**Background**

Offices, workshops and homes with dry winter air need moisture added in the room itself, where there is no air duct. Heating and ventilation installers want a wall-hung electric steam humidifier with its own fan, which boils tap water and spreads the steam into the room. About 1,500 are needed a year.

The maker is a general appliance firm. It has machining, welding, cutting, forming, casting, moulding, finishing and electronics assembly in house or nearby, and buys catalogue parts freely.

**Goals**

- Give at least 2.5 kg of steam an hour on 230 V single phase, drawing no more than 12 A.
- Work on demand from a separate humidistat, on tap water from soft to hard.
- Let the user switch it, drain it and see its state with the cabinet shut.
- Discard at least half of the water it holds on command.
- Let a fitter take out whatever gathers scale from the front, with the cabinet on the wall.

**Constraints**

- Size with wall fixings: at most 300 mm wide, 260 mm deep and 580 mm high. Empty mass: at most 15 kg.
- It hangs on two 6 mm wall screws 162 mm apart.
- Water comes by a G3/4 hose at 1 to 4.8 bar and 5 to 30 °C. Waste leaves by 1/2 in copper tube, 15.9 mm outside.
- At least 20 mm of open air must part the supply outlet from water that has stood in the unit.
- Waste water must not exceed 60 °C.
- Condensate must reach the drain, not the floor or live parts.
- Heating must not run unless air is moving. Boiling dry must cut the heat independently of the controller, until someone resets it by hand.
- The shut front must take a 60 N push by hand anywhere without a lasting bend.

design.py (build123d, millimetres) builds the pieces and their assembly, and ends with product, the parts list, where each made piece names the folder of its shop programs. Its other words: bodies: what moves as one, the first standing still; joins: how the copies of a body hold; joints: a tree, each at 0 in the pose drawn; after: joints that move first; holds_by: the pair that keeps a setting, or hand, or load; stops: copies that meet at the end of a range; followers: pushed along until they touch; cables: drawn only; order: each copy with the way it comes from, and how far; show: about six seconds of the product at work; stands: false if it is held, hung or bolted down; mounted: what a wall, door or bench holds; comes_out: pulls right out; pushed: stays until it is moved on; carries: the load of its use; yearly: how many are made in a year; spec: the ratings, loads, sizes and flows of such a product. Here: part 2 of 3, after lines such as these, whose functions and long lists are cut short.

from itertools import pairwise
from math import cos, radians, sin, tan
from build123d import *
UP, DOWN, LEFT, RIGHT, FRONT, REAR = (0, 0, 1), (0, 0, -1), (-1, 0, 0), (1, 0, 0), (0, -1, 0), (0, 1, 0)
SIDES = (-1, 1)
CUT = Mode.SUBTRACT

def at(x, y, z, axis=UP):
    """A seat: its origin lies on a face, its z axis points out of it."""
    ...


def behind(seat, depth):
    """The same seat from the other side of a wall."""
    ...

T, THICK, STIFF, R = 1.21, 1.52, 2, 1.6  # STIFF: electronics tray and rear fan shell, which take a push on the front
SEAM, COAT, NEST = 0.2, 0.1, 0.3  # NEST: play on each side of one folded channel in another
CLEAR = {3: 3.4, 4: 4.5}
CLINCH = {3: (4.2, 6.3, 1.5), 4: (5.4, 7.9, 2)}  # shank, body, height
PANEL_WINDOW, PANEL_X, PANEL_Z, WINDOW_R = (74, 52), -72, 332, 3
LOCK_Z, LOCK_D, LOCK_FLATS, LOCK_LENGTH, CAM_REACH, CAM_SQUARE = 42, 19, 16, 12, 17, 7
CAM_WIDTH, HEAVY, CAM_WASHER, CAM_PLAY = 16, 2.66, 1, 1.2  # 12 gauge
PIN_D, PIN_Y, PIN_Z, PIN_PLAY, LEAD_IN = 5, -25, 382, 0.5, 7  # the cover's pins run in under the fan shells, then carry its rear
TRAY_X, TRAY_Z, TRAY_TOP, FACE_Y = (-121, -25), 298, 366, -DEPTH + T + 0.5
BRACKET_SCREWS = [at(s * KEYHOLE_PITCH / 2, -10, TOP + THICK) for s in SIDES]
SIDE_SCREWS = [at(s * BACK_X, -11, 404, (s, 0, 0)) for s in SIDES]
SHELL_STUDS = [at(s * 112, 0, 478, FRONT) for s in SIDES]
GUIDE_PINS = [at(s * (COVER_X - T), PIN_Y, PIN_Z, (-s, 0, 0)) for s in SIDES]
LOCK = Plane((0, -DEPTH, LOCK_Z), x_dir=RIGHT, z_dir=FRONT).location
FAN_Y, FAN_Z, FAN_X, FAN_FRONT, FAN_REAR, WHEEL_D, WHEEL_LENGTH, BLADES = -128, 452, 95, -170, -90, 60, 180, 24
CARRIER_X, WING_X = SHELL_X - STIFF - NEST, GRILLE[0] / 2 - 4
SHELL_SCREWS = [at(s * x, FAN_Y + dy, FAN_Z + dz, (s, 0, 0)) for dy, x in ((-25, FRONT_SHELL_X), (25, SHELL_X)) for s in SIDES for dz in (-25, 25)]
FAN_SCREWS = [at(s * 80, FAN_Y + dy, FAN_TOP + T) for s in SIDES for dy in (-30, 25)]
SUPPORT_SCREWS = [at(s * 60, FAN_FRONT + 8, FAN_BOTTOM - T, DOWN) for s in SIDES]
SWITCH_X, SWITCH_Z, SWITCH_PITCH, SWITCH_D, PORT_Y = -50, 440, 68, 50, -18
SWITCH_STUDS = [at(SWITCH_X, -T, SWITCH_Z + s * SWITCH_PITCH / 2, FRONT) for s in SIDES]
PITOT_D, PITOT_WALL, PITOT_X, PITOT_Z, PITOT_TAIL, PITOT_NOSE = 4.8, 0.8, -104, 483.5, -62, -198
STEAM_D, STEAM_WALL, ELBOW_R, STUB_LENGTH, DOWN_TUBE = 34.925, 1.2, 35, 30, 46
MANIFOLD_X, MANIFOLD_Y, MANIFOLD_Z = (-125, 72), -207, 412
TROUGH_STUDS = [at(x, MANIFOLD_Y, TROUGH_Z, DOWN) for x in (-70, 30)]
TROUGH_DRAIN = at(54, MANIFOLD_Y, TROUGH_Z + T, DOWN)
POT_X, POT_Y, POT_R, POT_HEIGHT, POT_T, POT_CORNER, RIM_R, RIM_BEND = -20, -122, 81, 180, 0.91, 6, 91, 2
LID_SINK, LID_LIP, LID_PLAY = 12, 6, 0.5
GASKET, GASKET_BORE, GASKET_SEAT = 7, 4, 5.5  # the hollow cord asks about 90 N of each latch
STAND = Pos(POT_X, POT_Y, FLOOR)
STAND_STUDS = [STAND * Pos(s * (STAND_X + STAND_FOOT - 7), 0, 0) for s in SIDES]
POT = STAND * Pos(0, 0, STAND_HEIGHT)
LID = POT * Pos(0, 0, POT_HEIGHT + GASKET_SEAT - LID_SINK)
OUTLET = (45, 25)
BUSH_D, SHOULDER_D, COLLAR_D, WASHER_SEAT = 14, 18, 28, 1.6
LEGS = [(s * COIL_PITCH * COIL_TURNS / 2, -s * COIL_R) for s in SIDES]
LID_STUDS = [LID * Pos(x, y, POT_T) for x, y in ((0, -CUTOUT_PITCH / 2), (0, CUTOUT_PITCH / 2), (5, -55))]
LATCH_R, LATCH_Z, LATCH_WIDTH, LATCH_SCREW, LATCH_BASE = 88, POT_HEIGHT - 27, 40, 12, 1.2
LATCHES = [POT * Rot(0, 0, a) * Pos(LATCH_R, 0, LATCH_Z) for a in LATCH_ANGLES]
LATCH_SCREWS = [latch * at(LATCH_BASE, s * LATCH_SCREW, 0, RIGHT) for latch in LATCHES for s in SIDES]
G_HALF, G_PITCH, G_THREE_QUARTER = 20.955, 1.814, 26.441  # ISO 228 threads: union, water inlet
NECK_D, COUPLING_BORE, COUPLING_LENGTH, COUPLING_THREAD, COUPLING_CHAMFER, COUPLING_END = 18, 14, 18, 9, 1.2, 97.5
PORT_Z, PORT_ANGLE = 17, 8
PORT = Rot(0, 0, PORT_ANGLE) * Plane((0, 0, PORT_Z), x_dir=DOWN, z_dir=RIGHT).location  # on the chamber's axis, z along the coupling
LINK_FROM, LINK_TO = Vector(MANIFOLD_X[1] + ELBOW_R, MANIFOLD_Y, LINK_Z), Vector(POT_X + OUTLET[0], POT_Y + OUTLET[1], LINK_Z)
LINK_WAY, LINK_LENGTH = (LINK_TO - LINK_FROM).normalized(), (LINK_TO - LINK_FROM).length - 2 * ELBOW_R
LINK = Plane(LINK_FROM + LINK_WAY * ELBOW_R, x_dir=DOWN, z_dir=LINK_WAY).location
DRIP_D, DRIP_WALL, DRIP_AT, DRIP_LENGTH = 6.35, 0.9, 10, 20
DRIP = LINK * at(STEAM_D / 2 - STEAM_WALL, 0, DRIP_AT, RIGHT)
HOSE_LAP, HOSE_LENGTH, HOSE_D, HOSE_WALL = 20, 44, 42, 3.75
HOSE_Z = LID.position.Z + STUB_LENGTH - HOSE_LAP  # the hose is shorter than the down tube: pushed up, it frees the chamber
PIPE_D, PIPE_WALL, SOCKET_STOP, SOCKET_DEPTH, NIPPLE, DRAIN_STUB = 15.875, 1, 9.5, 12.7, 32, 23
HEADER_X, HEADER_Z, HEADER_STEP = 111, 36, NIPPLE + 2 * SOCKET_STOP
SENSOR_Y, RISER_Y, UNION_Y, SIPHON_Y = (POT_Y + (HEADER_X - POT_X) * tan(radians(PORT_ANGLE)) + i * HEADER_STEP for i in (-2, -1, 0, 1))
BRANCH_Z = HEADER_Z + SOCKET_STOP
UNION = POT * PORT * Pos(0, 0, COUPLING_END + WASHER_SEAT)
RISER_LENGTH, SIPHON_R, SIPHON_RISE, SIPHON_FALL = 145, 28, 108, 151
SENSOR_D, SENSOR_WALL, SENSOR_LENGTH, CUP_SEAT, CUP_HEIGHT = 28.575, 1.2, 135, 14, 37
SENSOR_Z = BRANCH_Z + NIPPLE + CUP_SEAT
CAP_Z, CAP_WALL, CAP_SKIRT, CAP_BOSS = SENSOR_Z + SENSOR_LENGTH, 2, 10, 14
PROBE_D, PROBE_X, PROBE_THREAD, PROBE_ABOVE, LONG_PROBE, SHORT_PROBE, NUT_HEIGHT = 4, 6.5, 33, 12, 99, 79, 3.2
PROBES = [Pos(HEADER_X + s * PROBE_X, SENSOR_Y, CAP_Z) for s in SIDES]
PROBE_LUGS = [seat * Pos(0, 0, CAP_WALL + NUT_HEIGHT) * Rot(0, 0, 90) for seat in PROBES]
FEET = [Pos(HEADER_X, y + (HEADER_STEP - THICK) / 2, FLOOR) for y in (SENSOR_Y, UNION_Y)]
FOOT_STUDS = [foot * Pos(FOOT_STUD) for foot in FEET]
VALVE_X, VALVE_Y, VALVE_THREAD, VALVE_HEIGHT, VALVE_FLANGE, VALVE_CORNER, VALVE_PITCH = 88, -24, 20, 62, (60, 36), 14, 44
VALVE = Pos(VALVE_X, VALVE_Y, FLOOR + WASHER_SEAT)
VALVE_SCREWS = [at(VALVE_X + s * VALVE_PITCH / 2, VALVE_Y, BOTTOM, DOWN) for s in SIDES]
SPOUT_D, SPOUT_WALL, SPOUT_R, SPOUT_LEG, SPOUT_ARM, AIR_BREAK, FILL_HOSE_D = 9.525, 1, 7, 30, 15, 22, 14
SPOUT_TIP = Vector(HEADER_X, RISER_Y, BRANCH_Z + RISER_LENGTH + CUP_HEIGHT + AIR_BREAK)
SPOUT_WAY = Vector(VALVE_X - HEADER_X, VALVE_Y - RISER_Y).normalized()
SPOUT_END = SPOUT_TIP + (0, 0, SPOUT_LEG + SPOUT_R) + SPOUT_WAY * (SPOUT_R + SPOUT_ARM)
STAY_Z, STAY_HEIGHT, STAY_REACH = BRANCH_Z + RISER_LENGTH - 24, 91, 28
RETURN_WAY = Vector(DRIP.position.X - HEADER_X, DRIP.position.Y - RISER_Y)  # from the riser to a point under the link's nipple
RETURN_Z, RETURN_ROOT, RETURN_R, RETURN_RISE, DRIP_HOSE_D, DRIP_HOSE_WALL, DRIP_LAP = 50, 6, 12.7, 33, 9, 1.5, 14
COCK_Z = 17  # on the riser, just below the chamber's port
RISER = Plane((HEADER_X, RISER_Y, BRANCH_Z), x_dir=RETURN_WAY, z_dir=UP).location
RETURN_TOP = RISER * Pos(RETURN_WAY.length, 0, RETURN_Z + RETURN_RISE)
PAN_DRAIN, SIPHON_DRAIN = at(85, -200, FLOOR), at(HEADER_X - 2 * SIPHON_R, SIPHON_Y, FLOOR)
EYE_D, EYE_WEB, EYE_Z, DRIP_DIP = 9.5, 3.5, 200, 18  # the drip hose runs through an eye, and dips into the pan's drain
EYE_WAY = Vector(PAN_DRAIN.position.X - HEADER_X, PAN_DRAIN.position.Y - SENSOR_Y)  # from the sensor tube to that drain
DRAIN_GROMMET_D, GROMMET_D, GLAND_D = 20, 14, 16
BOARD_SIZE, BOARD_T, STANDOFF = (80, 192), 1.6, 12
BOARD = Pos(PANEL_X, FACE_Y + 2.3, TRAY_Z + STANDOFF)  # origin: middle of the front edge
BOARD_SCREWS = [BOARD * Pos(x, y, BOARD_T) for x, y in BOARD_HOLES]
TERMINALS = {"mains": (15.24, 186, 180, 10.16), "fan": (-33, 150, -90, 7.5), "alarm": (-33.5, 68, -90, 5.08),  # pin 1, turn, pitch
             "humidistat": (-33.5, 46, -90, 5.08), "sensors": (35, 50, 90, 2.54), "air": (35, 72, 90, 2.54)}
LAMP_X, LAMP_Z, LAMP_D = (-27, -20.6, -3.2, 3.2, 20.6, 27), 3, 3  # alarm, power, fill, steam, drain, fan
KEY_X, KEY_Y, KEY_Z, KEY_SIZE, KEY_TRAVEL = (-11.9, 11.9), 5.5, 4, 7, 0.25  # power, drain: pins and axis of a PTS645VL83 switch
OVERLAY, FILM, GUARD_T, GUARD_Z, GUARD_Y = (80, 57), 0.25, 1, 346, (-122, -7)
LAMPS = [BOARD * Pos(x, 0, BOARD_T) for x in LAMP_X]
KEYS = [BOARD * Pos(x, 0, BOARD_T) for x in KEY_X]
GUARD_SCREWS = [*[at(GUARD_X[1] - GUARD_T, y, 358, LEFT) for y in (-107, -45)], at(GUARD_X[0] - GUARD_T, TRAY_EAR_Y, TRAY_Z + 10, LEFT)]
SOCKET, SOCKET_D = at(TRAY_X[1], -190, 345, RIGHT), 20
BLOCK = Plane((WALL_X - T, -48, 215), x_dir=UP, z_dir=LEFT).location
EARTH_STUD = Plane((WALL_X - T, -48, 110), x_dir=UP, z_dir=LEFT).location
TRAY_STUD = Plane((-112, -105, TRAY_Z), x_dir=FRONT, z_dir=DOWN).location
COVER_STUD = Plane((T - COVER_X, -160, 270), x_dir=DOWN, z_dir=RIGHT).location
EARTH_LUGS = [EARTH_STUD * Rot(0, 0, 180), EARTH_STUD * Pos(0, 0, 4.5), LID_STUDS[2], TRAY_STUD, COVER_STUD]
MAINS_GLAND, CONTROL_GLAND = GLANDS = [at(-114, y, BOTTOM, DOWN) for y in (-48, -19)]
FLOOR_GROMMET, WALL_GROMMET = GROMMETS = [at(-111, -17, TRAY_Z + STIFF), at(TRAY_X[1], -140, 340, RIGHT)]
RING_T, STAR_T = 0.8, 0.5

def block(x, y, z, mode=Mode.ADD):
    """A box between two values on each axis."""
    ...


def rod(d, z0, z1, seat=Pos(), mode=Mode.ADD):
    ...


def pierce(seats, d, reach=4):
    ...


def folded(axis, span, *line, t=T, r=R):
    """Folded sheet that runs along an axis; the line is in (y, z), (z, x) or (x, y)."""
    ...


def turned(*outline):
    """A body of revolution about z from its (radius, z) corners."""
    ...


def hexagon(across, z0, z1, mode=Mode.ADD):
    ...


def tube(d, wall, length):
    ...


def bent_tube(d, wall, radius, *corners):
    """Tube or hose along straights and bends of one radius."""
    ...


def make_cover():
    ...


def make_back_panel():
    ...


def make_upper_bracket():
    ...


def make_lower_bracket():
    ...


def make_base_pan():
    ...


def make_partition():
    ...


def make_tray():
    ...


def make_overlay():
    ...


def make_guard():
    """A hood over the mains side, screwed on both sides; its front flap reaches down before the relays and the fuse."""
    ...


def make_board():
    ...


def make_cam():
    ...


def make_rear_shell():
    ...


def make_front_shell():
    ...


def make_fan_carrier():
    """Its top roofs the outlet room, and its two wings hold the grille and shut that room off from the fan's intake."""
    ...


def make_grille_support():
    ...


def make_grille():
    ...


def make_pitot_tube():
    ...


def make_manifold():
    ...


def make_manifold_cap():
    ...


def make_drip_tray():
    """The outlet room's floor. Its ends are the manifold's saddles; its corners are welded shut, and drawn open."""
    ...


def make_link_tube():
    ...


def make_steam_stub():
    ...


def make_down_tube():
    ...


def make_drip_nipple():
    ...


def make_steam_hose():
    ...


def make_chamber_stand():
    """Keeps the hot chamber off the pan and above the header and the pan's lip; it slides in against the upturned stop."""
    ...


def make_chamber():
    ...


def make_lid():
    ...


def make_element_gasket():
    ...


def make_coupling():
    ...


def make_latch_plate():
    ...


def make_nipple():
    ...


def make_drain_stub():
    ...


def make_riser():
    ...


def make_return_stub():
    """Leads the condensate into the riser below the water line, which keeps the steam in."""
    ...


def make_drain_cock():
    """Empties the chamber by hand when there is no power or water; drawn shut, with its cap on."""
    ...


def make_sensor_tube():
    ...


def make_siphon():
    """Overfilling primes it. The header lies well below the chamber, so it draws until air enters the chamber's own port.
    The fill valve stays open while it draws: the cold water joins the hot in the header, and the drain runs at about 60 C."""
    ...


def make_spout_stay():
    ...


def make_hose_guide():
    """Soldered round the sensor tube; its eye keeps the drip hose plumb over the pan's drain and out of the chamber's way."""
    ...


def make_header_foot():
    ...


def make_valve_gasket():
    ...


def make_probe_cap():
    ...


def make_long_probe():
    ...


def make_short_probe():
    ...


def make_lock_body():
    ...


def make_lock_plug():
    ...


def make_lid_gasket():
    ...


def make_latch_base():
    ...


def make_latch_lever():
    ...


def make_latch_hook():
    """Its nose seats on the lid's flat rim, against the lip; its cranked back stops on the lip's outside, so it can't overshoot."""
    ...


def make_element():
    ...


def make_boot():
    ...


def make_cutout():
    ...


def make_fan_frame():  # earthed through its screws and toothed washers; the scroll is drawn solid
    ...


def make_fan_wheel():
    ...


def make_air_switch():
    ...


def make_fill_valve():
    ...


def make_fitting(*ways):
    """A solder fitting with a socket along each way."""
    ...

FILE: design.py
def make_reducer():
    small, large, depth = PIPE_D / 2 + 0.05, SENSOR_D / 2 + 0.05, SOCKET_DEPTH
    with BuildPart() as reducer:
        turned((small, -depth), (small + 1, -depth), (small + 1, 1), (large + 1, CUP_SEAT - 1), (large + 1, CUP_HEIGHT), (large, CUP_HEIGHT),
               (large, CUP_SEAT), (large - 1.2, CUP_SEAT), (small - 1, 1), (small - 1, 0), (small, 0))
    return reducer.part


def make_spout():  # without its barbs
    knee = SPOUT_LEG + SPOUT_R
    return bent_tube(SPOUT_D, SPOUT_WALL, SPOUT_R, (0, 0, 0), (0, 0, knee), (SPOUT_R + SPOUT_ARM, 0, knee))

def make_union_tail():
    reach = (HEADER_X - UNION.position.X) / cos(radians(PORT_ANGLE))
    with BuildPart() as tail:
        add(tube(18.5, 2, 2))
        add(bent_tube(PIPE_D, PIPE_WALL, 11, (0, 0, 0), (0, 0, reach), (UNION.position.Z - BRANCH_Z, 0, reach)))
    return tail.part


def make_union_nut():
    with BuildPart() as nut:
        hexagon(24, -9, 4)
        rod(G_HALF, -9, 2, mode=CUT)
        Hole(PIPE_D / 2 + 0.2)
    return nut.part


def make_fill_hose():
    foot = VALVE.position + (0, 0, VALVE_HEIGHT - 16)
    return bent_tube(FILL_HOSE_D, 2.35, 45, foot, (foot.X, foot.Y, SPOUT_END.Z), SPOUT_END - SPOUT_WAY * 13)


def make_condensate_tube():
    return tube(DRIP_HOSE_D, DRIP_HOSE_WALL, DRIP.position.Z - DRIP_LENGTH - RETURN_TOP.position.Z + 2 * DRIP_LAP)


def make_drip_hose():
    """From the drip tray through the guide's eye into the pan's drain stub, where spills pass round it."""
    start, end = TROUGH_DRAIN.position - (0, 0, DRIP_LENGTH - DRIP_LAP), PAN_DRAIN.position - (0, 0, DRIP_DIP)
    return bent_tube(DRIP_HOSE_D, DRIP_HOSE_WALL, 20, start, (start.X, start.Y, 340), (end.X, end.Y, EYE_Z + 25), end)


def make_sensing_hose():
    return bent_tube(7, 1.5, 12, (PITOT_X, PITOT_TAIL - 10, PITOT_Z), (PITOT_X, PORT_Y, PITOT_Z), (PITOT_X, PORT_Y, SWITCH_Z),
                     (SWITCH_X - SWITCH_D / 2 - 2, PORT_Y, SWITCH_Z))


def make_hose_clamp(d, width):
    r = d / 2 - 0.25
    with BuildPart() as clamp:
        rod(2 * r + 1.4, -width / 2, width / 2)
        rod(width - 1, -7, 9, at(0, -r - width / 2 + 0.3, 0, RIGHT))
        Hole(r)
    return clamp.part


def make_grommet(hole, bore, t=T):
    r = hole / 2
    with BuildPart() as grommet:
        turned((bore / 2, 1.5), (r + 2, 1.5), (r + 2, 0), (r, 0), (r, -t), (r + 2, -t), (r + 2, -t - 1.5), (bore / 2, -t - 1.5))
    return grommet.part


def make_gland():
    with BuildPart() as gland:
        rod(GLAND_D, -8, 0)
        hexagon(19, 0, 3.5)
        turned((0, 3.5), (7.6, 3.5), (7.6, 5.5), (10.6, 5.5), (10.6, 15), (7.6, 20), (0, 20))
        Hole(4.5)
    return gland.part


def make_mains_block():
    with BuildPart() as body:
        block((-15, 15), (-11, 11), (0, 14))
        rod(8, 3, 14, mode=CUT)
        Hole(CLEAR[3] / 2)
        for x in (-10, 10):
            for y in (-6, 6):
                rod(6, 11, 14, Pos(x, y), CUT)
                rod(4, 0, 7, at(x * 1.5, y, 6, (-x, 0, 0)), CUT)
    return body.part


def make_socket():
    with BuildPart() as socket:
        rod(SOCKET_D, -14, 0)
        rod(26, 0, 2)
        rod(SOCKET_D, 2, 12)
    return socket.part


def make_plug():
    with BuildPart() as plug:
        turned((SOCKET_D / 2, 4), (13, 4), (13, 18), (10, 18), (10, 32), (6, 40), (0, 40), (0, 12), (SOCKET_D / 2, 12))
    return plug.part


def make_lamp():
    with BuildPart() as lamp:
        block((-2.3, 2.3), (1, 7.4), (0, LAMP_Z + 2.5))
        rod(LAMP_D, -2, 1.8, at(0, 0, LAMP_Z, FRONT))
        with Locations((0, -1.8, LAMP_Z)):
            Sphere(LAMP_D / 2)
    return lamp.part


def make_key_switch():
    with BuildPart() as switch:
        block((-3.75, 3.75), (KEY_Y - 2.6, KEY_Y + 4.2), (0, KEY_Z + 3.2))
        rod(3.6, 0, KEY_Y + KEY_TRAVEL, at(0, 0, KEY_Z, REAR), CUT)
    return switch.part


def make_key():
    """The switch's stem, which ends 8.35 before its pins, with the cap pressed on."""
    with BuildPart() as key:
        with BuildSketch(Plane.XZ.offset(-1)):
            with Locations((0, KEY_Z)):
                RectangleRounded(KEY_SIZE, KEY_SIZE, 1)
        extrude(amount=4.8)
        rod(3.5, 1, KEY_Y, at(0, 0, KEY_Z, REAR))
    return key.part


def make_ring_terminal():
    with BuildPart() as ring:
        rod(8, 0, RING_T)
        block((0, 8), (-2, 2), (0, RING_T))
        rod(4, 7, 14, at(0, 0, 2, RIGHT))
        pierce([Pos()], 4.3)
    return ring.part


def make_earth_tab():
    with BuildPart() as tab:
        rod(8, 0, RING_T)
        folded("y", (-3.15, 3.15), (RING_T, 0), (RING_T, 6), (8, 13), t=RING_T, r=RING_T)
        pierce([Pos()], 4.3)
    return tab.part


def make_star_washer():
    with BuildPart() as washer:
        with BuildSketch():
            Circle(4)
            Circle(2.15, mode=CUT)
            with PolarLocations(4, 8):
                Rectangle(2, 1, mode=CUT)
        extrude(amount=STAR_T)
    return washer.part


def make_pan_screw(d, length):
    r, height = {3: (2.8, 2.4), 4: (4, 3.1)}[d]
    with BuildPart() as screw:
        rod(2 * r, 0, height)
        fillet(screw.edges().group_by(Axis.Z)[-1], height / 2)
        rod(d, -length, 0)
        for x, y in ((d / 2, d / 8), (d / 8, d / 2)):
            block((-x, x), (-y, y), (height / 3, height), CUT)
    return screw.part


def make_button_screw():
    with BuildPart() as screw:
        turned((0, -6), (1.5, -6), (1.5, 0), (2.85, 0), (2.85, 0.25), (2.3, 1), (1.3, 1.65), (0, 1.65))
        hexagon(2, 0.5, 2, CUT)
    return screw.part


def make_nut(d, across, height):
    with BuildPart() as nut:
        hexagon(across, 0, height)
        Hole(d / 2)
    return nut.part


def make_clinch_nut(d):
    shank, body, height = CLINCH[d]
    with BuildPart() as nut:
        rod(shank, -0.9, 0)
        rod(body, 0, height)
        Hole(d / 2)
    return nut.part


def make_guide_pin():
    with BuildPart() as pin:
        rod(PIN_D, 0, 6)
        rod(PIN_D + 3, 0, 0.6)
    return pin.part


def make_stud(d, length):
    with BuildPart() as stud:
        rod(d, 0, length)
        chamfer(stud.edges().group_by(Axis.Z)[-1], 0.45)
    return stud.part


def heading(point, x_dir, z_dir=UP):
    return Plane(point, x_dir=x_dir, z_dir=z_dir).location

if __name__ == "__main__":
    screw_m3, screw_m4, long_screw_m4 = make_pan_screw(3, 6), make_pan_screw(4, 6), make_pan_screw(4, 8)
    clinch_m3, clinch_m4, nut_m4, stud_m4 = make_clinch_nut(3), make_clinch_nut(4), make_nut(4, 7, NUT_HEIGHT), make_stud(4, 12)
    latch_plate, latch_base, latch_lever, latch_hook = make_latch_plate(), make_latch_base(), make_latch_lever(), make_latch_hook()
    nipple, drip_nipple, reducer, ring, lamp = make_nipple(), make_drip_nipple(), make_reducer(), make_ring_terminal(), make_lamp()
    elbow = bent_tube(STEAM_D, STEAM_WALL, ELBOW_R, (-ELBOW_R, 0, 0), (0, 0, 0), (0, 0, -ELBOW_R))
    pipe_elbow, tee = make_fitting(UP, REAR), make_fitting(UP, FRONT, REAR)
    steam_clamp, fill_clamp, drip_clamp = make_hose_clamp(HOSE_D, 9), make_hose_clamp(FILL_HOSE_D, 7), make_hose_clamp(DRIP_HOSE_D, 5)
    grommet, button_screw, standoff = make_grommet(GROMMET_D, 11, STIFF), make_button_screw(), tube(CLINCH[3][0], 0.6, STANDOFF)
    star, weld_nut, on_star = make_star_washer(), make_nut(3, 7.5, 3), Pos(0, 0, STAR_T)
    legs, cam_back = [LID * Pos(leg) for leg in LEGS], behind(LOCK, LOCK_LENGTH + HEAVY)
    assembly = Compound(children=[
        Pos() * make_back_panel(),  # Back panel-1
        Pos() * make_base_pan(),  # Base pan-1
        Pos() * make_partition(),  # Partition-1
        Pos() * make_tray(),  # Electronics tray-1
        Pos() * make_upper_bracket(),  # Upper bracket-1
        Pos() * make_lower_bracket(),  # Lower bracket-1

        *[seat * screw_m4 for seat in BRACKET_SCREWS],  # Bracket screw
        *[behind(seat, THICK + T) * clinch_m4 for seat in BRACKET_SCREWS],  # Bracket nut
        Pos() * make_cover(),  # Cover-1
        *[seat * make_guide_pin() for seat in GUIDE_PINS],  # Guide pin
        LOCK * make_lock_body(),  # Lock body-1
        LOCK * make_lock_plug(),  # Lock plug-1
        behind(LOCK, T) * make_nut(LOCK_D, 22, 3),  # Lock nut-1
        LOCK * Pos(0, 0, -LOCK_LENGTH - HEAVY) * make_cam(),  # Cam-1
        cam_back * tube(12, 3.85, CAM_WASHER),  # Cam washer-1
        cam_back * Pos(0, 0, CAM_WASHER) * star,  # Cam lock washer-1
        cam_back * Pos(0, 0, CAM_WASHER) * on_star * long_screw_m4,  # Cam screw-1

        Pos() * make_rear_shell(),  # Rear shell-1
        Pos() * make_front_shell(),  # Front shell-1
        Pos() * make_fan_carrier(),  # Fan carrier-1
        Pos() * make_grille_support(),  # Grille support-1
        heading((0, FAN_FRONT, FAN_Z), RIGHT, FRONT) * make_grille(),  # Grille-1
        Pos(0, FAN_Y, FAN_Z) * make_fan_frame(),  # Fan frame-1
        at(0, FAN_Y, FAN_Z, RIGHT) * make_fan_wheel(),  # Fan wheel-1
        *[seat * star for seat in FAN_SCREWS],  # Fan washer
        *[seat * on_star * long_screw_m4 for seat in FAN_SCREWS],  # Fan screw
        *[seat * star for seat in SUPPORT_SCREWS],  # Support washer
        *[seat * on_star * long_screw_m4 for seat in SUPPORT_SCREWS],  # Support screw
        *[seat * button_screw for seat in SHELL_SCREWS],  # Shell screw
        *[behind(seat, abs(seat.position.X) - CARRIER_X + T) * clinch_m3 for seat in SHELL_SCREWS],  # Shell nut
        *[seat * screw_m4 for seat in SIDE_SCREWS],  # Side screw
        *[behind(seat, T + NEST + STIFF) * clinch_m4 for seat in SIDE_SCREWS],  # Side nut
        *[seat * stud_m4 for seat in SHELL_STUDS],  # Back stud
        *[seat * Pos(0, 0, T + STIFF) * nut_m4 for seat in SHELL_STUDS],  # Back nut
        Pos(SWITCH_X, -T - STIFF, SWITCH_Z) * make_air_switch(),  # Air switch-1
        *[seat * stud_m4 for seat in SWITCH_STUDS],  # Switch stud
        *[seat * Pos(0, 0, STIFF + 1) * nut_m4 for seat in SWITCH_STUDS],  # Switch nut
        Pos() * make_pitot_tube(),  # Pitot tube-1
        Pos() * make_sensing_hose(),  # Sensing hose-1

        Pos(0, MANIFOLD_Y, MANIFOLD_Z) * make_manifold(),  # Manifold-1
        at(MANIFOLD_X[0], MANIFOLD_Y, MANIFOLD_Z, LEFT) * make_manifold_cap(),  # Manifold cap-1
        Pos() * make_drip_tray(),  # Drip tray-1
        *[seat * stud_m4 for seat in TROUGH_STUDS],  # Tray stud
        *[seat * Pos(0, 0, T) * nut_m4 for seat in TROUGH_STUDS],  # Tray nut
        Pos(LINK_FROM.X, MANIFOLD_Y, MANIFOLD_Z) * elbow,  # Steam elbow-1
        heading(LINK_FROM, -LINK_WAY, DOWN) * elbow,  # Steam elbow-2
        heading(LINK_TO, LINK_WAY) * elbow,  # Steam elbow-3
        LINK * make_link_tube(),  # Link tube-1
        *[seat * drip_nipple for seat in (DRIP, TROUGH_DRAIN)],  # Drip nipple
        at(*LINK_TO - (0, 0, ELBOW_R), DOWN) * make_down_tube(),  # Down tube-1
        LID * Pos(OUTLET) * make_steam_stub(),  # Steam stub-1
        Pos(LINK_TO.X, LINK_TO.Y, HOSE_Z) * make_steam_hose(),  # Steam hose-1
        *[Pos(LINK_TO.X, LINK_TO.Y, HOSE_Z + dz) * Rot(0, 0, 90) * steam_clamp for dz in (13.5, HOSE_LENGTH - 9)],  # Steam clamp
        RETURN_TOP * Pos(0, 0, -DRIP_LAP) * make_condensate_tube(),  # Condensate tube-1
        Pos() * make_drip_hose(),  # Drip hose-1
        *[Pos(seat.position - (0, 0, DRIP_LENGTH - DRIP_LAP / 2)) * drip_clamp for seat in (DRIP, TROUGH_DRAIN)],  # Condensate clamp
        Pos(RETURN_TOP.position - (0, 0, DRIP_LAP / 2)) * drip_clamp,  # Condensate clamp-3

        STAND * make_chamber_stand(),  # Chamber stand-1
        *[seat * stud_m4 for seat in STAND_STUDS + FOOT_STUDS],  # Pan stud
        *[seat * Pos(0, 0, T) * nut_m4 for seat in STAND_STUDS],  # Stand nut
        POT * make_chamber(),  # Chamber-1
        POT * PORT * Pos(0, 0, COUPLING_END - COUPLING_LENGTH) * make_coupling(),  # Coupling-1
        POT * Pos(0, 0, POT_HEIGHT + GASKET_SEAT / 2) * make_lid_gasket(),  # Lid gasket-1
        LID * make_lid(),  # Lid-1
        LID * make_element(),  # Heating element-1
        *[leg * Pos(0, 0, -WASHER_SEAT - 0.2) * make_element_gasket() for leg in legs],  # Element gasket
        *[leg * Pos(0, 0, POT_T) * make_nut(BUSH_D, 21, 7) for leg in legs],  # Element nut
        *[leg * Pos(0, 0, 12) * make_boot() for leg in legs],  # Terminal boot
        LID * Pos(0, 0, POT_T) * make_cutout(),  # Thermal cut-out-1
        *[seat * stud_m4 for seat in LID_STUDS],  # Lid stud
        *[seat * Pos(0, 0, RING_T) * nut_m4 for seat in LID_STUDS[:2]],  # Lid nut
        *[seat * latch_plate for seat in LATCHES],  # Latch plate
        *[seat * latch_base for seat in LATCHES],  # Latch base
        *[seat * latch_lever for seat in LATCHES],  # Latch lever
        *[seat * latch_hook for seat in LATCHES],  # Latch hook
        *[seat * screw_m3 for seat in LATCH_SCREWS],  # Latch screw
        *[behind(seat, LATCH_BASE + THICK) * weld_nut for seat in LATCH_SCREWS],  # Latch nut

        Pos(HEADER_X, SENSOR_Y, HEADER_Z) * pipe_elbow,  # Pipe elbow-1
        Pos(HEADER_X, SIPHON_Y, HEADER_Z) * Rot(0, 0, 180) * pipe_elbow,  # Pipe elbow-2
        *[Pos(HEADER_X, y, HEADER_Z) * tee for y in (RISER_Y, UNION_Y)],  # Tee
        *[at(HEADER_X, y + SOCKET_STOP, HEADER_Z, REAR) * nipple for y in (SENSOR_Y, RISER_Y, UNION_Y)],  # Nipple
        Pos(HEADER_X, SENSOR_Y, BRANCH_Z) * nipple,  # Nipple-4
        behind(PAN_DRAIN, 0) * make_drain_stub(),  # Drain stub-1
        *[seat * make_header_foot() for seat in FEET],  # Header foot
        *[seat * Pos(0, 0, THICK) * star for seat in FOOT_STUDS],  # Foot washer
        *[seat * Pos(0, 0, THICK) * on_star * nut_m4 for seat in FOOT_STUDS],  # Foot nut
        RISER * make_riser(),  # Riser-1
        RISER * Pos(0, 0, RETURN_Z) * make_return_stub(),  # Return stub-1
        RISER * heading((RETURN_ROOT, 0, COCK_Z), UP, RIGHT) * make_drain_cock(),  # Drain cock-1
        Pos(HEADER_X, RISER_Y, BRANCH_Z + RISER_LENGTH) * reducer,  # Cup-1
        Pos(HEADER_X, SENSOR_Y, BRANCH_Z + NIPPLE) * reducer,  # Cup-2
        Pos(HEADER_X, SENSOR_Y, SENSOR_Z) * make_sensor_tube(),  # Sensor tube-1
        heading((HEADER_X, SENSOR_Y, EYE_Z), EYE_WAY) * make_hose_guide(),  # Hose guide-1
        Pos(HEADER_X, SENSOR_Y, CAP_Z) * make_probe_cap(),  # Probe cap-1
        Pos(HEADER_X, SENSOR_Y, CAP_Z - 6) * Rot(0, 0, 180) * make_hose_clamp(33, 7),  # Cap clamp-1
        PROBES[0] * make_long_probe(),  # Long probe-1
        PROBES[1] * make_short_probe(),  # Short probe-1
        *[behind(seat, CAP_BOSS) * nut_m4 for seat in PROBES],  # Probe nut
        *[seat * Pos(0, 0, z) * nut_m4 for z in (-NUT_HEIGHT, RING_T) for seat in PROBE_LUGS],  # Probe nut
        Pos(HEADER_X, SIPHON_Y, BRANCH_Z) * Rot(0, 0, 90) * make_siphon(),  # Siphon-1
        SIPHON_DRAIN * make_grommet(DRAIN_GROMMET_D, PIPE_D - 0.2),  # Drain grommet-1
        UNION * make_union_tail(),  # Union tail-1
        UNION * make_union_nut(),  # Union nut-1
        behind(UNION, -0.2) * tube(18.5, 2.25, 2),  # Union washer-1
        Pos(HEADER_X, RISER_Y, STAY_Z) * Rot(0, 0, -90) * make_spout_stay(),  # Spout stay-1
        heading(SPOUT_TIP, SPOUT_WAY) * make_spout(),  # Spout-1
        VALVE * make_fill_valve(),  # Fill valve-1
        VALVE * Pos(0, 0, -WASHER_SEAT - 0.2) * make_valve_gasket(),  # Valve gasket-1
        *[seat * make_pan_screw(4, 12) for seat in VALVE_SCREWS],  # Valve screw
        Pos() * make_fill_hose(),  # Fill hose-1
        VALVE * Pos(0, 0, VALVE_HEIGHT - 8) * Rot(0, 0, 90) * fill_clamp,  # Fill clamp-1
        heading(SPOUT_END - SPOUT_WAY * 6.5, DOWN, SPOUT_WAY) * fill_clamp,  # Fill clamp-2

        BOARD * make_board(),  # Control board-1
        *[seat * Pos(0, 0, -BOARD_T - STANDOFF) * standoff for seat in BOARD_SCREWS],  # Standoff
        *[seat * screw_m3 for seat in BOARD_SCREWS],  # Board screw
        *[seat * lamp for seat in LAMPS[:1]],  # Red lamp
        *[LAMPS[i] * lamp for i in (1, 3, 5)],  # Green lamp
        *[LAMPS[i] * lamp for i in (2, 4)],  # Yellow lamp
        *[seat * make_key_switch() for seat in KEYS],  # Key switch
        *[seat * make_key() for seat in KEYS],  # Key
        heading((PANEL_X, FACE_Y, PANEL_Z), RIGHT, FRONT) * make_overlay(),  # Overlay-1
        Pos() * make_guard(),  # Guard-1
        *[seat * screw_m3 for seat in GUARD_SCREWS],  # Guard screw
        *[behind(seat, GUARD_T + STIFF) * clinch_m3 for seat in GUARD_SCREWS],  # Guard nut
        SOCKET * make_socket(),  # Heater socket-1
        behind(SOCKET, STIFF) * make_nut(SOCKET_D, 24, 4),  # Socket nut-1
        SOCKET * make_plug(),  # Heater plug-1
        BLOCK * make_mains_block(),  # Mains terminal block-1
        BLOCK * Pos(0, 0, 3) * make_pan_screw(3, 8),  # Block screw-1
        behind(BLOCK, T) * clinch_m3,  # Block nut-1
        *[seat * stud_m4 for seat in (EARTH_STUD, TRAY_STUD, COVER_STUD)],  # Earth stud
        *[seat * Pos(0, 0, RING_T) * star for seat in EARTH_LUGS],  # Toothed washer
        *[seat * Pos(0, 0, RING_T + STAR_T) * nut_m4 for seat in EARTH_LUGS],  # Earth nut
        *[seat * ring for seat in EARTH_LUGS[:4] + PROBE_LUGS],  # Ring terminal
        COVER_STUD * make_earth_tab(),  # Earth tab-1
        *[seat * make_gland() for seat in GLANDS],  # Cable gland

        *[behind(seat, T) * make_nut(GLAND_D, 20, 5) for seat in GLANDS],  # Gland nut
        *[seat * grommet for seat in GROMMETS],  # Grommet
    ])


def made(material, finish, *names):
    return {name: {"folder": name.lower().replace(" ", "_"), "material": material, "finish": finish} for name in names}


def standard(size, *names):
    return {name: {"bought": size} for name in names}


def unit(kind, material, finish, *names, **more):
    return {name: {"bought": kind, "material": material, "finish": finish, **more} for name in names}


def thread(male, d, pitch, start, end):
    return {"male": male, "d": d, "pitch": pitch, "from": list(start), "to": list(end)}


def copies(name, count, first=1):
    return [f"{name}-{i}" for i in range(first, first + count)]


def joined(kind, host, *names):
    return [[name, host, kind] for name in names]


def put(names, way, travel=20):
    return {"put": [names] if isinstance(names, str) else names, "from": list(way), "travel": travel}


def each(name, seats, way=1, travel=20):
    """One step for each copy, along its seat's axis."""
    return [put(copy, seat.z_axis.direction * way, travel) for copy, seat in zip(copies(name, len(seats)), seats)]


def group(name, first, *steps):
    return {"group": name, "steps": [{"put": [first]}, *steps]}


def point(seat, *local):
    return list((seat * Pos(*local or (0, 0, 0))).position)


STAINLESS = "stainless steel 304"
FAN = "cross-flow fan 60 x 180 mm, 230 V 20 W, 120 m3/h free, 45 Pa shut off, with outlet guard"
LATCH = "stainless over-centre toggle latch 300 N"
LOCK_UNIT = "quarter-turn key cam lock 19 mm with stops"  # its key is left out
KEY_UNIT = "right-angle tactile switch PTS645VL83 with square cap"
UNION_UNIT = "brass union elbow G1/2, 1/2 in solder tail"

pieces = {
    **made("steel DC01", "white paint", "Cover", "Back panel", "Base pan", "Partition", "Electronics tray", "Upper bracket", "Lower bracket"),
    **made("galvanised steel DX51D", "zinc steel", "Rear shell", "Front shell", "Fan carrier", "Grille support", "Cam"),
    **made(STAINLESS, "stainless steel", "Manifold", "Manifold cap", "Drip tray", "Link tube", "Down tube", "Steam stub", "Drip nipple",
           "Chamber stand", "Chamber", "Lid", "Coupling", "Latch plate", "Long probe", "Short probe"),
    **made("copper", "copper", "Nipple", "Drain stub", "Riser", "Return stub", "Sensor tube", "Siphon", "Pitot tube"),

    **made("brass C260", "brass", "Spout stay", "Header foot", "Hose guide"),
    **made("silicone", "#b5482f rubber", "Element gasket", "Steam hose"),
    **made("rubber EPDM", "black rubber", "Valve gasket"),
    **made("PP", "white plastic", "Grille", "Probe cap"),
    **made("PET", "#404040 plastic", "Overlay"),
    **made("PC V0", "clear", "Guard"),
    **made("FR4", "green", "Control board"),
    **unit("ISO7045 M4x6", STAINLESS, "stainless steel", "Bracket screw", "Side screw"),
    **unit("ISO7045 M4x12", STAINLESS, "stainless steel", "Valve screw"),
    **standard("ISO7045 M4x8", "Cam screw", "Fan screw", "Support screw"),
    **standard("ISO7045 M3x6", "Board screw", "Guard screw"),
    **unit("ISO7045 M3x6", STAINLESS, "stainless steel", "Latch screw"),
    **standard("ISO7045 M3x8", "Block screw"),
    **standard("ISO7380 M3x6", "Shell screw"),  # with a locking patch, which is not drawn
    **standard("CLINCH M4", "Bracket nut", "Side nut"),
    **standard("CLINCH M3", "Shell nut", "Guard nut", "Block nut"),
    **standard("STUD M4x12", "Back stud", "Switch stud"),
    **standard("STANDOFF M3x12", "Standoff"),
    **standard("ISO4032 M4", "Back nut", "Switch nut"),
    **unit("ISO4032 M4", STAINLESS, "stainless steel", "Lid nut", "Probe nut", "Earth nut", "Tray nut", "Stand nut", "Foot nut"),
    **unit("toothed lock washer M4", "stainless spring steel 301", "stainless steel",
           "Toothed washer", "Fan washer", "Support washer", "Foot washer", "Cam lock washer"),
    **unit("large washer 4.3 x 12 x 1", STAINLESS, "stainless steel", "Cam washer"),
    **unit("stainless weld nut M3", STAINLESS, "stainless steel", "Latch nut", threads=[thread(False, 3, 0.5, (0, 0, 0), (0, 0, 3))]),
    **unit("ISO4035 M14x1.5", STAINLESS, "stainless steel", "Element nut"),
    **unit("weld pin 5 x 6", STAINLESS, "stainless steel", "Guide pin"),
    **unit("stainless weld stud M4 x 12", STAINLESS, "stainless steel", "Lid stud", "Earth stud", "Tray stud", "Pan stud",
           threads=[thread(True, 4, 0.7, (0, 0, 0.5), (0, 0, 12))]),
    **unit(LOCK_UNIT, "zinc", "chrome", "Lock body", threads=[thread(True, LOCK_D, 1, (0, 0, 0), (0, 0, -11))]),
    **unit(LOCK_UNIT, "zinc", "chrome", "Lock plug", threads=[thread(False, 4, 0.7, (0, 0, -14.3), (0, 0, -5.5))]),
    **unit("lock nut M19 x 1", "brass C360", "brass", "Lock nut", threads=[thread(False, LOCK_D, 1, (0, 0, 0), (0, 0, 3))]),
    **unit(FAN, "aluminium 5052-H32", "dark grey paint", "Fan frame", grams=600, threads=[
        thread(False, 4, 0.7, *(point(Pos(0, -FAN_Y, -FAN_Z) * seat, 0, 0, -z) for z in (T, 9))) for seat in FAN_SCREWS + SUPPORT_SCREWS]),
    **unit(FAN, "aluminium 5052-H32", "aluminium", "Fan wheel"),
    **unit("air pressure switch 12 Pa, normally open", "PBT-GF30", "black plastic", "Air switch", grams=70),
    **unit("stainless weld elbow 35 mm, short radius", STAINLESS, "stainless steel", "Steam elbow"),
    **unit("stainless worm-drive hose clamp 32-50", STAINLESS, "stainless steel", "Steam clamp"),
    **unit("stainless worm-drive hose clamp 10-16", STAINLESS, "stainless steel", "Fill clamp"),
    **unit("stainless worm-drive hose clamp 25-40", STAINLESS, "stainless steel", "Cap clamp"),
    **unit("stainless mini hose clamp 8-10", STAINLESS, "stainless steel", "Condensate clamp"),
    **unit("hollow silicone O-ring 160 x 7, bore 4", "silicone", "#b5482f rubber", "Lid gasket"),
    **unit("silicone hose 9.5 x 14", "silicone", "white rubber", "Fill hose", flexible=True),
    **unit("silicone hose 6 x 9", "silicone", "black rubber", "Condensate tube", "Drip hose", flexible=True),
    **unit("silicone hose 4 x 7", "silicone", "black rubber", "Sensing hose", flexible=True),
    **unit("coiled immersion heating element 230 V 2300 W", "stainless steel 316", "stainless steel", "Heating element", grams=450,
           threads=[thread(True, BUSH_D, 1.5, (*leg, 0), (*leg, 11)) for leg in LEGS]),
    **unit("silicone terminal boot", "silicone", "black rubber", "Terminal boot"),
    **unit("thermal cut-out 115 C, normally closed, manual reset", "bakelite", "black plastic", "Thermal cut-out"),  # feeds the safety relay and the heater relay
    **unit(LATCH, STAINLESS, "stainless steel", "Latch base", "Latch lever", "Latch hook"),
    **unit("copper solder elbow 1/2 in", "copper", "copper", "Pipe elbow"),
    **unit("copper solder tee 1/2 in", "copper", "copper", "Tee"),
    **unit("copper solder reducer 1 x 1/2 in", "copper", "copper", "Cup"),
    **unit("brass hose elbow 3/8 in, solder end", "brass CW617N", "brass", "Spout"),
    **unit("brass drain cock 1/4 in, solder end, with cap", "brass CW617N", "brass", "Drain cock"),
    **unit(UNION_UNIT, "brass CW617N", "brass", "Union tail"),
    **unit(UNION_UNIT, "brass CW617N", "brass", "Union nut", threads=[thread(False, G_HALF, G_PITCH, (0, 0, -9), (0, 0, 0))]),
    **unit("EPDM union washer G1/2", "rubber EPDM", "black rubber", "Union washer"),
    **unit("solenoid fill valve 24 V 5 W, G3/4 inlet with strainer and 2.5 l/min regulator", "PA6-GF30", "grey plastic", "Fill valve", grams=120,
           threads=[thread(True, G_THREE_QUARTER, G_PITCH, (0, 0, -VALVE_THREAD), (0, 0, -WASHER_SEAT - T)),
                    *[thread(False, 4, 0.7, (s * VALVE_PITCH / 2, 0, 0), (s * VALVE_PITCH / 2, 0, 10.5)) for s in SIDES]]),
    **unit("rubber grommet 16 x 20", "rubber EPDM", "black rubber", "Drain grommet"),
    **unit("rubber grommet 11 x 14", "rubber EPDM", "black rubber", "Grommet"),
    **unit("right-angle LED indicator 3 mm, red", "PC", "red plastic", "Red lamp"),
    **unit("right-angle LED indicator 3 mm, green", "PC", "green plastic", "Green lamp"),
    **unit("right-angle LED indicator 3 mm, yellow", "PC", "yellow plastic", "Yellow lamp"),
    **unit(KEY_UNIT, "PBT-GF30", "#404040 plastic", "Key switch", "Key"),
    **unit("3-pole panel socket 250 V 16 A with shrouded terminals", "PBT-GF30 V0", "black plastic", "Heater socket",
           threads=[thread(True, SOCKET_D, 1, (0, 0, -14), (0, 0, 0)), thread(True, SOCKET_D, 1, (0, 0, 2), (0, 0, 12))]),
    **unit("3-pole screw-locked plug 250 V 16 A", "PBT-GF30 V0", "black plastic", "Heater plug", threads=[thread(False, SOCKET_D, 1, (0, 0, 4), (0, 0, 12))]),
    **unit("panel nut M20 x 1", "PA6", "black plastic", "Socket nut", threads=[thread(False, SOCKET_D, 1, (0, 0, 0), (0, 0, 4))]),
    **unit("2-pole shrouded terminal block 450 V 32 A", "PA6 V0", "grey plastic", "Mains terminal block"),
    **unit("crimp ring terminal M4", "copper", "tin", "Ring terminal"),
    **unit("push-on tab 6.3 mm with M4 eye", "brass C260", "tin", "Earth tab"),
    **unit("cable gland M16", "PA6", "black plastic", "Cable gland", threads=[thread(True, GLAND_D, 1.5, (0, 0, 0), (0, 0, -8))]),
    **unit("gland nut M16", "PA6", "black plastic", "Gland nut", threads=[thread(False, GLAND_D, 1.5, (0, 0, 0), (0, 0, 5))]),
}
pieces["Coupling"]["threads"] = [thread(True, G_HALF, G_PITCH, (0, 0, COUPLING_LENGTH - COUPLING_THREAD), (0, 0, COUPLING_LENGTH))]

LAMP_COPIES = ["Red lamp-1", *copies("Green lamp", 3), *copies("Yellow lamp", 2)]
STEAM_LINE = ["Manifold cap-1", "Manifold-1", "Steam elbow-1", "Steam elbow-2", "Link tube-1", "Steam elbow-3", "Down tube-1"]
COVER_EARTH = ["Earth stud-3", "Earth tab-1", "Toothed washer-5", "Earth nut-5"]
CAM = ["Cam-1", "Cam washer-1", "Cam lock washer-1", "Cam screw-1"]
HEADER = ["Sensor tube-1", "Cup-2", "Nipple-4", "Pipe elbow-1", "Nipple-1", "Tee-1", "Nipple-2", "Tee-2", "Nipple-3", "Pipe elbow-2", "Siphon-1"]

joins = [
    # Spot, stud and projection welds
    *joined("weld", "Back panel-1", "Base pan-1", "Partition-1", "Electronics tray-1"),
    *joined("weld", "Base pan-1", "Partition-1", "Lower bracket-1", *copies("Pan stud", 4)),
    *joined("weld", "Partition-1", "Electronics tray-1", "Earth stud-1"),
    *joined("weld", "Electronics tray-1", "Earth stud-2"),
    *joined("weld", "Cover-1", *copies("Guide pin", 2), "Earth stud-3"),
    *joined("weld", "Drip tray-1", *copies("Tray stud", 2)),
    *[[f"Latch nut-{i}", f"Latch plate-{(i + 1) // 2}", "weld"] for i in range(1, 7)],
    *joined("weld", "Lid-1", *copies("Lid stud", 3)),
    # TIG seams in stainless
    *[[a, b, "weld"] for a, b in pairwise(STEAM_LINE)],
    *joined("weld", "Drip tray-1", "Manifold-1", "Drip nipple-2"),
    *joined("weld", "Link tube-1", "Drip nipple-1"),
    *joined("weld", "Lid-1", "Steam stub-1"),
    *joined("weld", "Chamber-1", "Coupling-1", *copies("Latch plate", 3)),
    *[[a, b, "solder"] for a, b in [*pairwise(HEADER), *pairwise(["Tee-1", "Riser-1", "Cup-1"]), ("Return stub-1", "Riser-1"), ("Drain cock-1", "Riser-1"),
                                    ("Tee-2", "Union tail-1"), ("Nipple-1", "Header foot-1"), ("Nipple-3", "Header foot-2"),
                                    ("Drain stub-1", "Base pan-1"), ("Pitot tube-1", "Fan carrier-1")]],
    *joined("solder", "Spout stay-1", "Riser-1", "Spout-1"),
    *joined("solder", "Sensor tube-1", "Hose guide-1"),
    *joined("solder", "Control board-1", *LAMP_COPIES, *copies("Key switch", 2)),
    *joined("press", "Back panel-1", *copies("Bracket nut", 2), *copies("Back stud", 2)),
    *joined("press", "Rear shell-1", *copies("Side nut", 2), *copies("Switch stud", 2)),
    *joined("press", "Fan carrier-1", *copies("Shell nut", 8)),
    *joined("press", "Electronics tray-1", *copies("Standoff", 6), *copies("Guard nut", 3)),
    *joined("press", "Partition-1", "Block nut-1"),
    # Hoses and push-on parts
    *joined("press", "Steam hose-1", "Steam stub-1", "Down tube-1"),
    *joined("clamp", "Steam hose-1", *copies("Steam clamp", 2)),
    *joined("press", "Fill hose-1", "Fill valve-1", "Spout-1"),
    *joined("clamp", "Fill hose-1", *copies("Fill clamp", 2)),
    *joined("press", "Condensate tube-1", "Drip nipple-1", "Return stub-1"),
    *joined("clamp", "Condensate tube-1", "Condensate clamp-1", "Condensate clamp-3"),
    *joined("press", "Drip hose-1", "Drip nipple-2"),
    *joined("clamp", "Drip hose-1", "Condensate clamp-2"),
    *joined("press", "Sensing hose-1", "Pitot tube-1", "Air switch-1"),
    *joined("press", "Heating element-1", *copies("Terminal boot", 2)),
    *joined("press", "Sensor tube-1", "Probe cap-1"),
    *joined("clamp", "Probe cap-1", "Cap clamp-1"),
    *joined("glue", "Electronics tray-1", "Overlay-1"),  # self-adhesive
    *joined("rests", "Chamber stand-1", "Chamber-1"),
]

order = [
    {"put": ["Back panel-1"]},
    *each("Bracket nut", BRACKET_SCREWS, -1), *each("Back stud", SHELL_STUDS, -1),
    group("pan", "Base pan-1", put("Lower bracket-1", DOWN), put("Drain stub-1", DOWN, 40), put(copies("Pan stud", 4), UP)), put("@pan", DOWN, 40),
    group("partition", "Partition-1", put("Block nut-1", RIGHT), put("Earth stud-1", LEFT)),
    {"put": ["@partition"], "path": [[0, 0, 12], [0, -230, 0]]},
    group("tray", "Electronics tray-1", put(copies("Standoff", 6), DOWN), put(copies("Guard nut", 3), RIGHT), put("Earth stud-2", DOWN)),
    put("@tray", FRONT, 230),
    # The welded chassis is powder-coated here
    put("Upper bracket-1", UP), *each("Bracket screw", BRACKET_SCREWS),
    put(copies("Cable gland", 2), DOWN), {"put": ["Gland nut-2"], "path": [[0, 0, 30], [0, -29, 0], [-40, 0, 0]]},
    {"put": ["Gland nut-1"], "path": [[0, 0, 30], [-40, 0, 0]]}, put("Grommet-1", UP), put("Grommet-2", RIGHT), put("Drain grommet-1", UP),
    put("Mains terminal block-1", LEFT, 40), put("Block screw-1", LEFT, 40),
    *[put(f"{name}-{i}", way, 40) for i, way in ((1, LEFT), (2, LEFT), (4, DOWN)) for name in ("Ring terminal", "Toothed washer", "Earth nut")],
    {"put": ["Valve gasket-1"], "path": [[0, 0, 30], [0, -230, 0]]},  # through the open front, over the pan's lip
    put("Fill valve-1", UP, 60), *each("Valve screw", VALVE_SCREWS), {"put": ["Fill clamp-1"], "path": [[0, 0, 30], [0, -230, 0]]},

    group("plumbing", "Tee-1", put("Nipple-1", FRONT), put("Header foot-1", FRONT), put("Pipe elbow-1", FRONT),
          put("Nipple-2", REAR), put("Tee-2", REAR), put("Nipple-3", REAR), put("Header foot-2", REAR), put("Pipe elbow-2", REAR),
          group("riser", "Riser-1", put(["Return stub-1", "Drain cock-1"], RETURN_WAY.normalized())), put("@riser", UP),
          put(["Union tail-1", "Union nut-1"], UP), put(["Nipple-4", "Siphon-1"], UP), put("Cup-2", UP), put("Sensor tube-1", UP),
          put("Hose guide-1", UP, 30),
          put("Spout stay-1", UP, 30), {"put": ["Cup-1"], "path": [[0, 0, SOCKET_DEPTH + 2], [40, 0, 0]]}, put("Spout-1", UP, 30)),
    put("@plumbing", UP, 40), *[{"put": copies(name, 2), "path": [[0, 0, 14], [-22, 0, 0], [0, -230, 0]]} for name in ("Foot washer", "Foot nut")],
    put("Chamber stand-1", UP), put(copies("Stand nut", 2), UP), put("Fill clamp-2", SPOUT_WAY), put("Fill hose-1", UP, 40),

    group("board", "Control board-1", put(LAMP_COPIES, UP),
          *[put([f"Key switch-{i}", f"Key-{i}"], UP) for i in (1, 2)]), {"put": ["@board"], "path": [[0, 7, 0], [0, 0, 70]]},
    *each("Board screw", BOARD_SCREWS, travel=220), put("Overlay-1", FRONT),
    put("Heater socket-1", RIGHT), put("Socket nut-1", LEFT), put("Guard-1", UP, 70), *each("Guard screw", GUARD_SCREWS),

    group("rear shell", "Rear shell-1", *each("Side nut", SIDE_SCREWS, -1), *each("Switch stud", SWITCH_STUDS, -1),
          put("Air switch-1", FRONT), put(copies("Switch nut", 2), FRONT)), put("@rear shell", FRONT, 60),
    *each("Side screw", SIDE_SCREWS), *each("Back nut", SHELL_STUDS),
    group("drip tray", "Drip tray-1", put([*copies("Tray stud", 2), "Drip nipple-2"], DOWN)),
    # The tray follows the first elbow, whose seam its rear wall would hide from the torch, and precedes the second, which would hide its saddle
    group("manifold", "Manifold-1", put("Manifold cap-1", LEFT), put("Steam elbow-1", RIGHT), put("@drip tray", DOWN, 40), put("Steam elbow-2", DOWN),
          put("Link tube-1", LINK_WAY), put("Drip nipple-1", DOWN), put("Steam elbow-3", LINK_WAY), put("Down tube-1", DOWN)),
    group("blower", "Fan carrier-1", *each("Shell nut", SHELL_SCREWS, -1), put("Pitot tube-1", FRONT, 140),
          put(["Fan frame-1", "Fan wheel-1"], DOWN, 90), *each("Fan washer", FAN_SCREWS), *each("Fan screw", FAN_SCREWS),
          put("Grille-1", DOWN, 90), put("Grille support-1", DOWN), *each("Support washer", SUPPORT_SCREWS), *each("Support screw", SUPPORT_SCREWS)),
    group("fan module", "Front shell-1", {"put": ["@manifold"], "path": [[0, 0, 20], [0, 100, 0]]}, put(copies("Tray nut", 2), DOWN),
          put("@blower", REAR, 80), *each("Shell screw", SHELL_SCREWS)[:4]),
    put("@fan module", UP, 230), *each("Shell screw", SHELL_SCREWS)[4:],
    put("Sensing hose-1", UP, 60), put(copies("Condensate clamp", 2), DOWN), put("Condensate clamp-3", UP),
    put("Condensate tube-1", LEFT), put("Drip hose-1", DOWN, 380),  # fed up through the drain stub and the guide, onto its nipple

    group("lid", "Lid-1", put("Steam stub-1", UP), put(copies("Lid stud", 3), UP),
          group("element", "Heating element-1", put(copies("Element gasket", 2), UP, 40)), put("@element", DOWN, 40),
          put(copies("Element nut", 2), UP, 40), put(copies("Terminal boot", 2), UP, 30),
          put(["Thermal cut-out-1", "Ring terminal-3"], UP), put("Toothed washer-3", UP), put([*copies("Lid nut", 2), "Earth nut-3"], UP)),
    *[group(f"plate {i}", f"Latch plate-{i}", put(copies("Latch nut", 2, 2 * i - 1), -seat.x_axis.direction)) for i, seat in enumerate(LATCHES, 1)],
    group("chamber", "Chamber-1", put("Coupling-1", UNION.z_axis.direction), *[put(f"@plate {i}", DOWN, 180) for i in (1, 2, 3)],
          put("Lid gasket-1", UP), put("@lid", UP, 200),
          *[{"put": [f"Latch {part}-{i}" for part in ("base", "lever", "hook")], "path": [[0, 0, LID_LIP + 1], seat.x_axis.direction * 30]}
            for i, seat in enumerate(LATCHES, 1)], *each("Latch screw", LATCH_SCREWS)),
    # The chamber and the probes go in last, by the way that they come out for descaling
    put("Union washer-1", -UNION.z_axis.direction), put("Steam clamp-2", DOWN, 30), put("Steam clamp-1", DOWN),
    {"put": ["@chamber"], "path": [UNION.z_axis.direction * -10, [0, -230, 0]],
     "aside": {copy: [0, 0, HOSE_LAP + 4] for copy in copies("Steam clamp", 2)}},  # both slack clamps are pushed up the down tube meanwhile
    {"put": ["Steam hose-1"], "along": "Down tube-1"},  # it waits on the down tube, and is slid down onto the stub with its clamps
    group("probes", "Probe cap-1", put(["Long probe-1", "Short probe-1"], DOWN, 40), put(copies("Probe nut", 2), DOWN, 110),
          put(copies("Probe nut", 2, 3), UP), put(copies("Ring terminal", 2, 5), UP), put(copies("Probe nut", 2, 5), UP), put("Cap clamp-1", DOWN, 110)),
    put("@probes", UP, LONG_PROBE - PROBE_ABOVE + 2), put("Heater plug-1", RIGHT),

    group("cover", "Cover-1", *each("Guide pin", GUIDE_PINS), *[put(copy, RIGHT) for copy in COVER_EARTH], put(["Lock body-1", "Lock plug-1"], FRONT),
          *[put(copy, REAR) for copy in ("Lock nut-1", *CAM)]),
    put("@cover", FRONT, 230),
]


def wire(colour, d, *route, on_cover=0):
    """A silicone-insulated 300 V lead through the points of its route, the last of which may move with the cover."""
    route = [Vector(p) for p in route]
    ways = [(b - a).normalized() for a, b in zip(route[:1] + route, route[1:] + route[-1:])]
    bodies = ["chassis"] * (len(route) - on_cover) + ["cover"] * on_cover
    return {"d": d, "finish": f"{colour} rubber", "through": [[body, list(p), list(way)] for body, p, way in zip(bodies, route, ways)]}


def lead(seat, start, end):
    """Two points of a route: on a terminal, and straight out from it."""
    return [point(seat, *start), point(seat, *end)]


def screw_terminal(name, pin):
    x, y, turn, pitch = TERMINALS[name]
    return lead(BOARD * Pos(x, y, BOARD_T) * Rot(0, 0, turn) * Pos((pin - 1) * pitch, 0), (0, 0, 2), (0, -11, 6))


def header_pin(name, pin):
    x, y, turn, pitch = TERMINALS[name]
    return lead(BOARD * Pos(x, y, BOARD_T) * Rot(0, 0, turn) * Pos((pin - 1) * pitch, 0), (0, 0, 2), (0, 0, 16))


def through(seat, x, y):
    return lead(seat, (x, y, -8), (x, y, 7))


def lug(seat):
    return lead(seat, (13, 0, 2), (24, 0, 3))


def harness(colour, pin, *route):
    """A low-voltage lead from the sensor header through the tray's wall."""
    return wire(colour, 1.6, *header_pin("sensors", pin), *through(WALL_GROMMET, 2 * cos(pin), 2 * sin(pin)), *route)


cables = [wire("grey", 9, point(seat, 0, 0, 21.5), point(seat, 0, 0, -25)) for seat in GLANDS]  # the ends of the supply and control cables
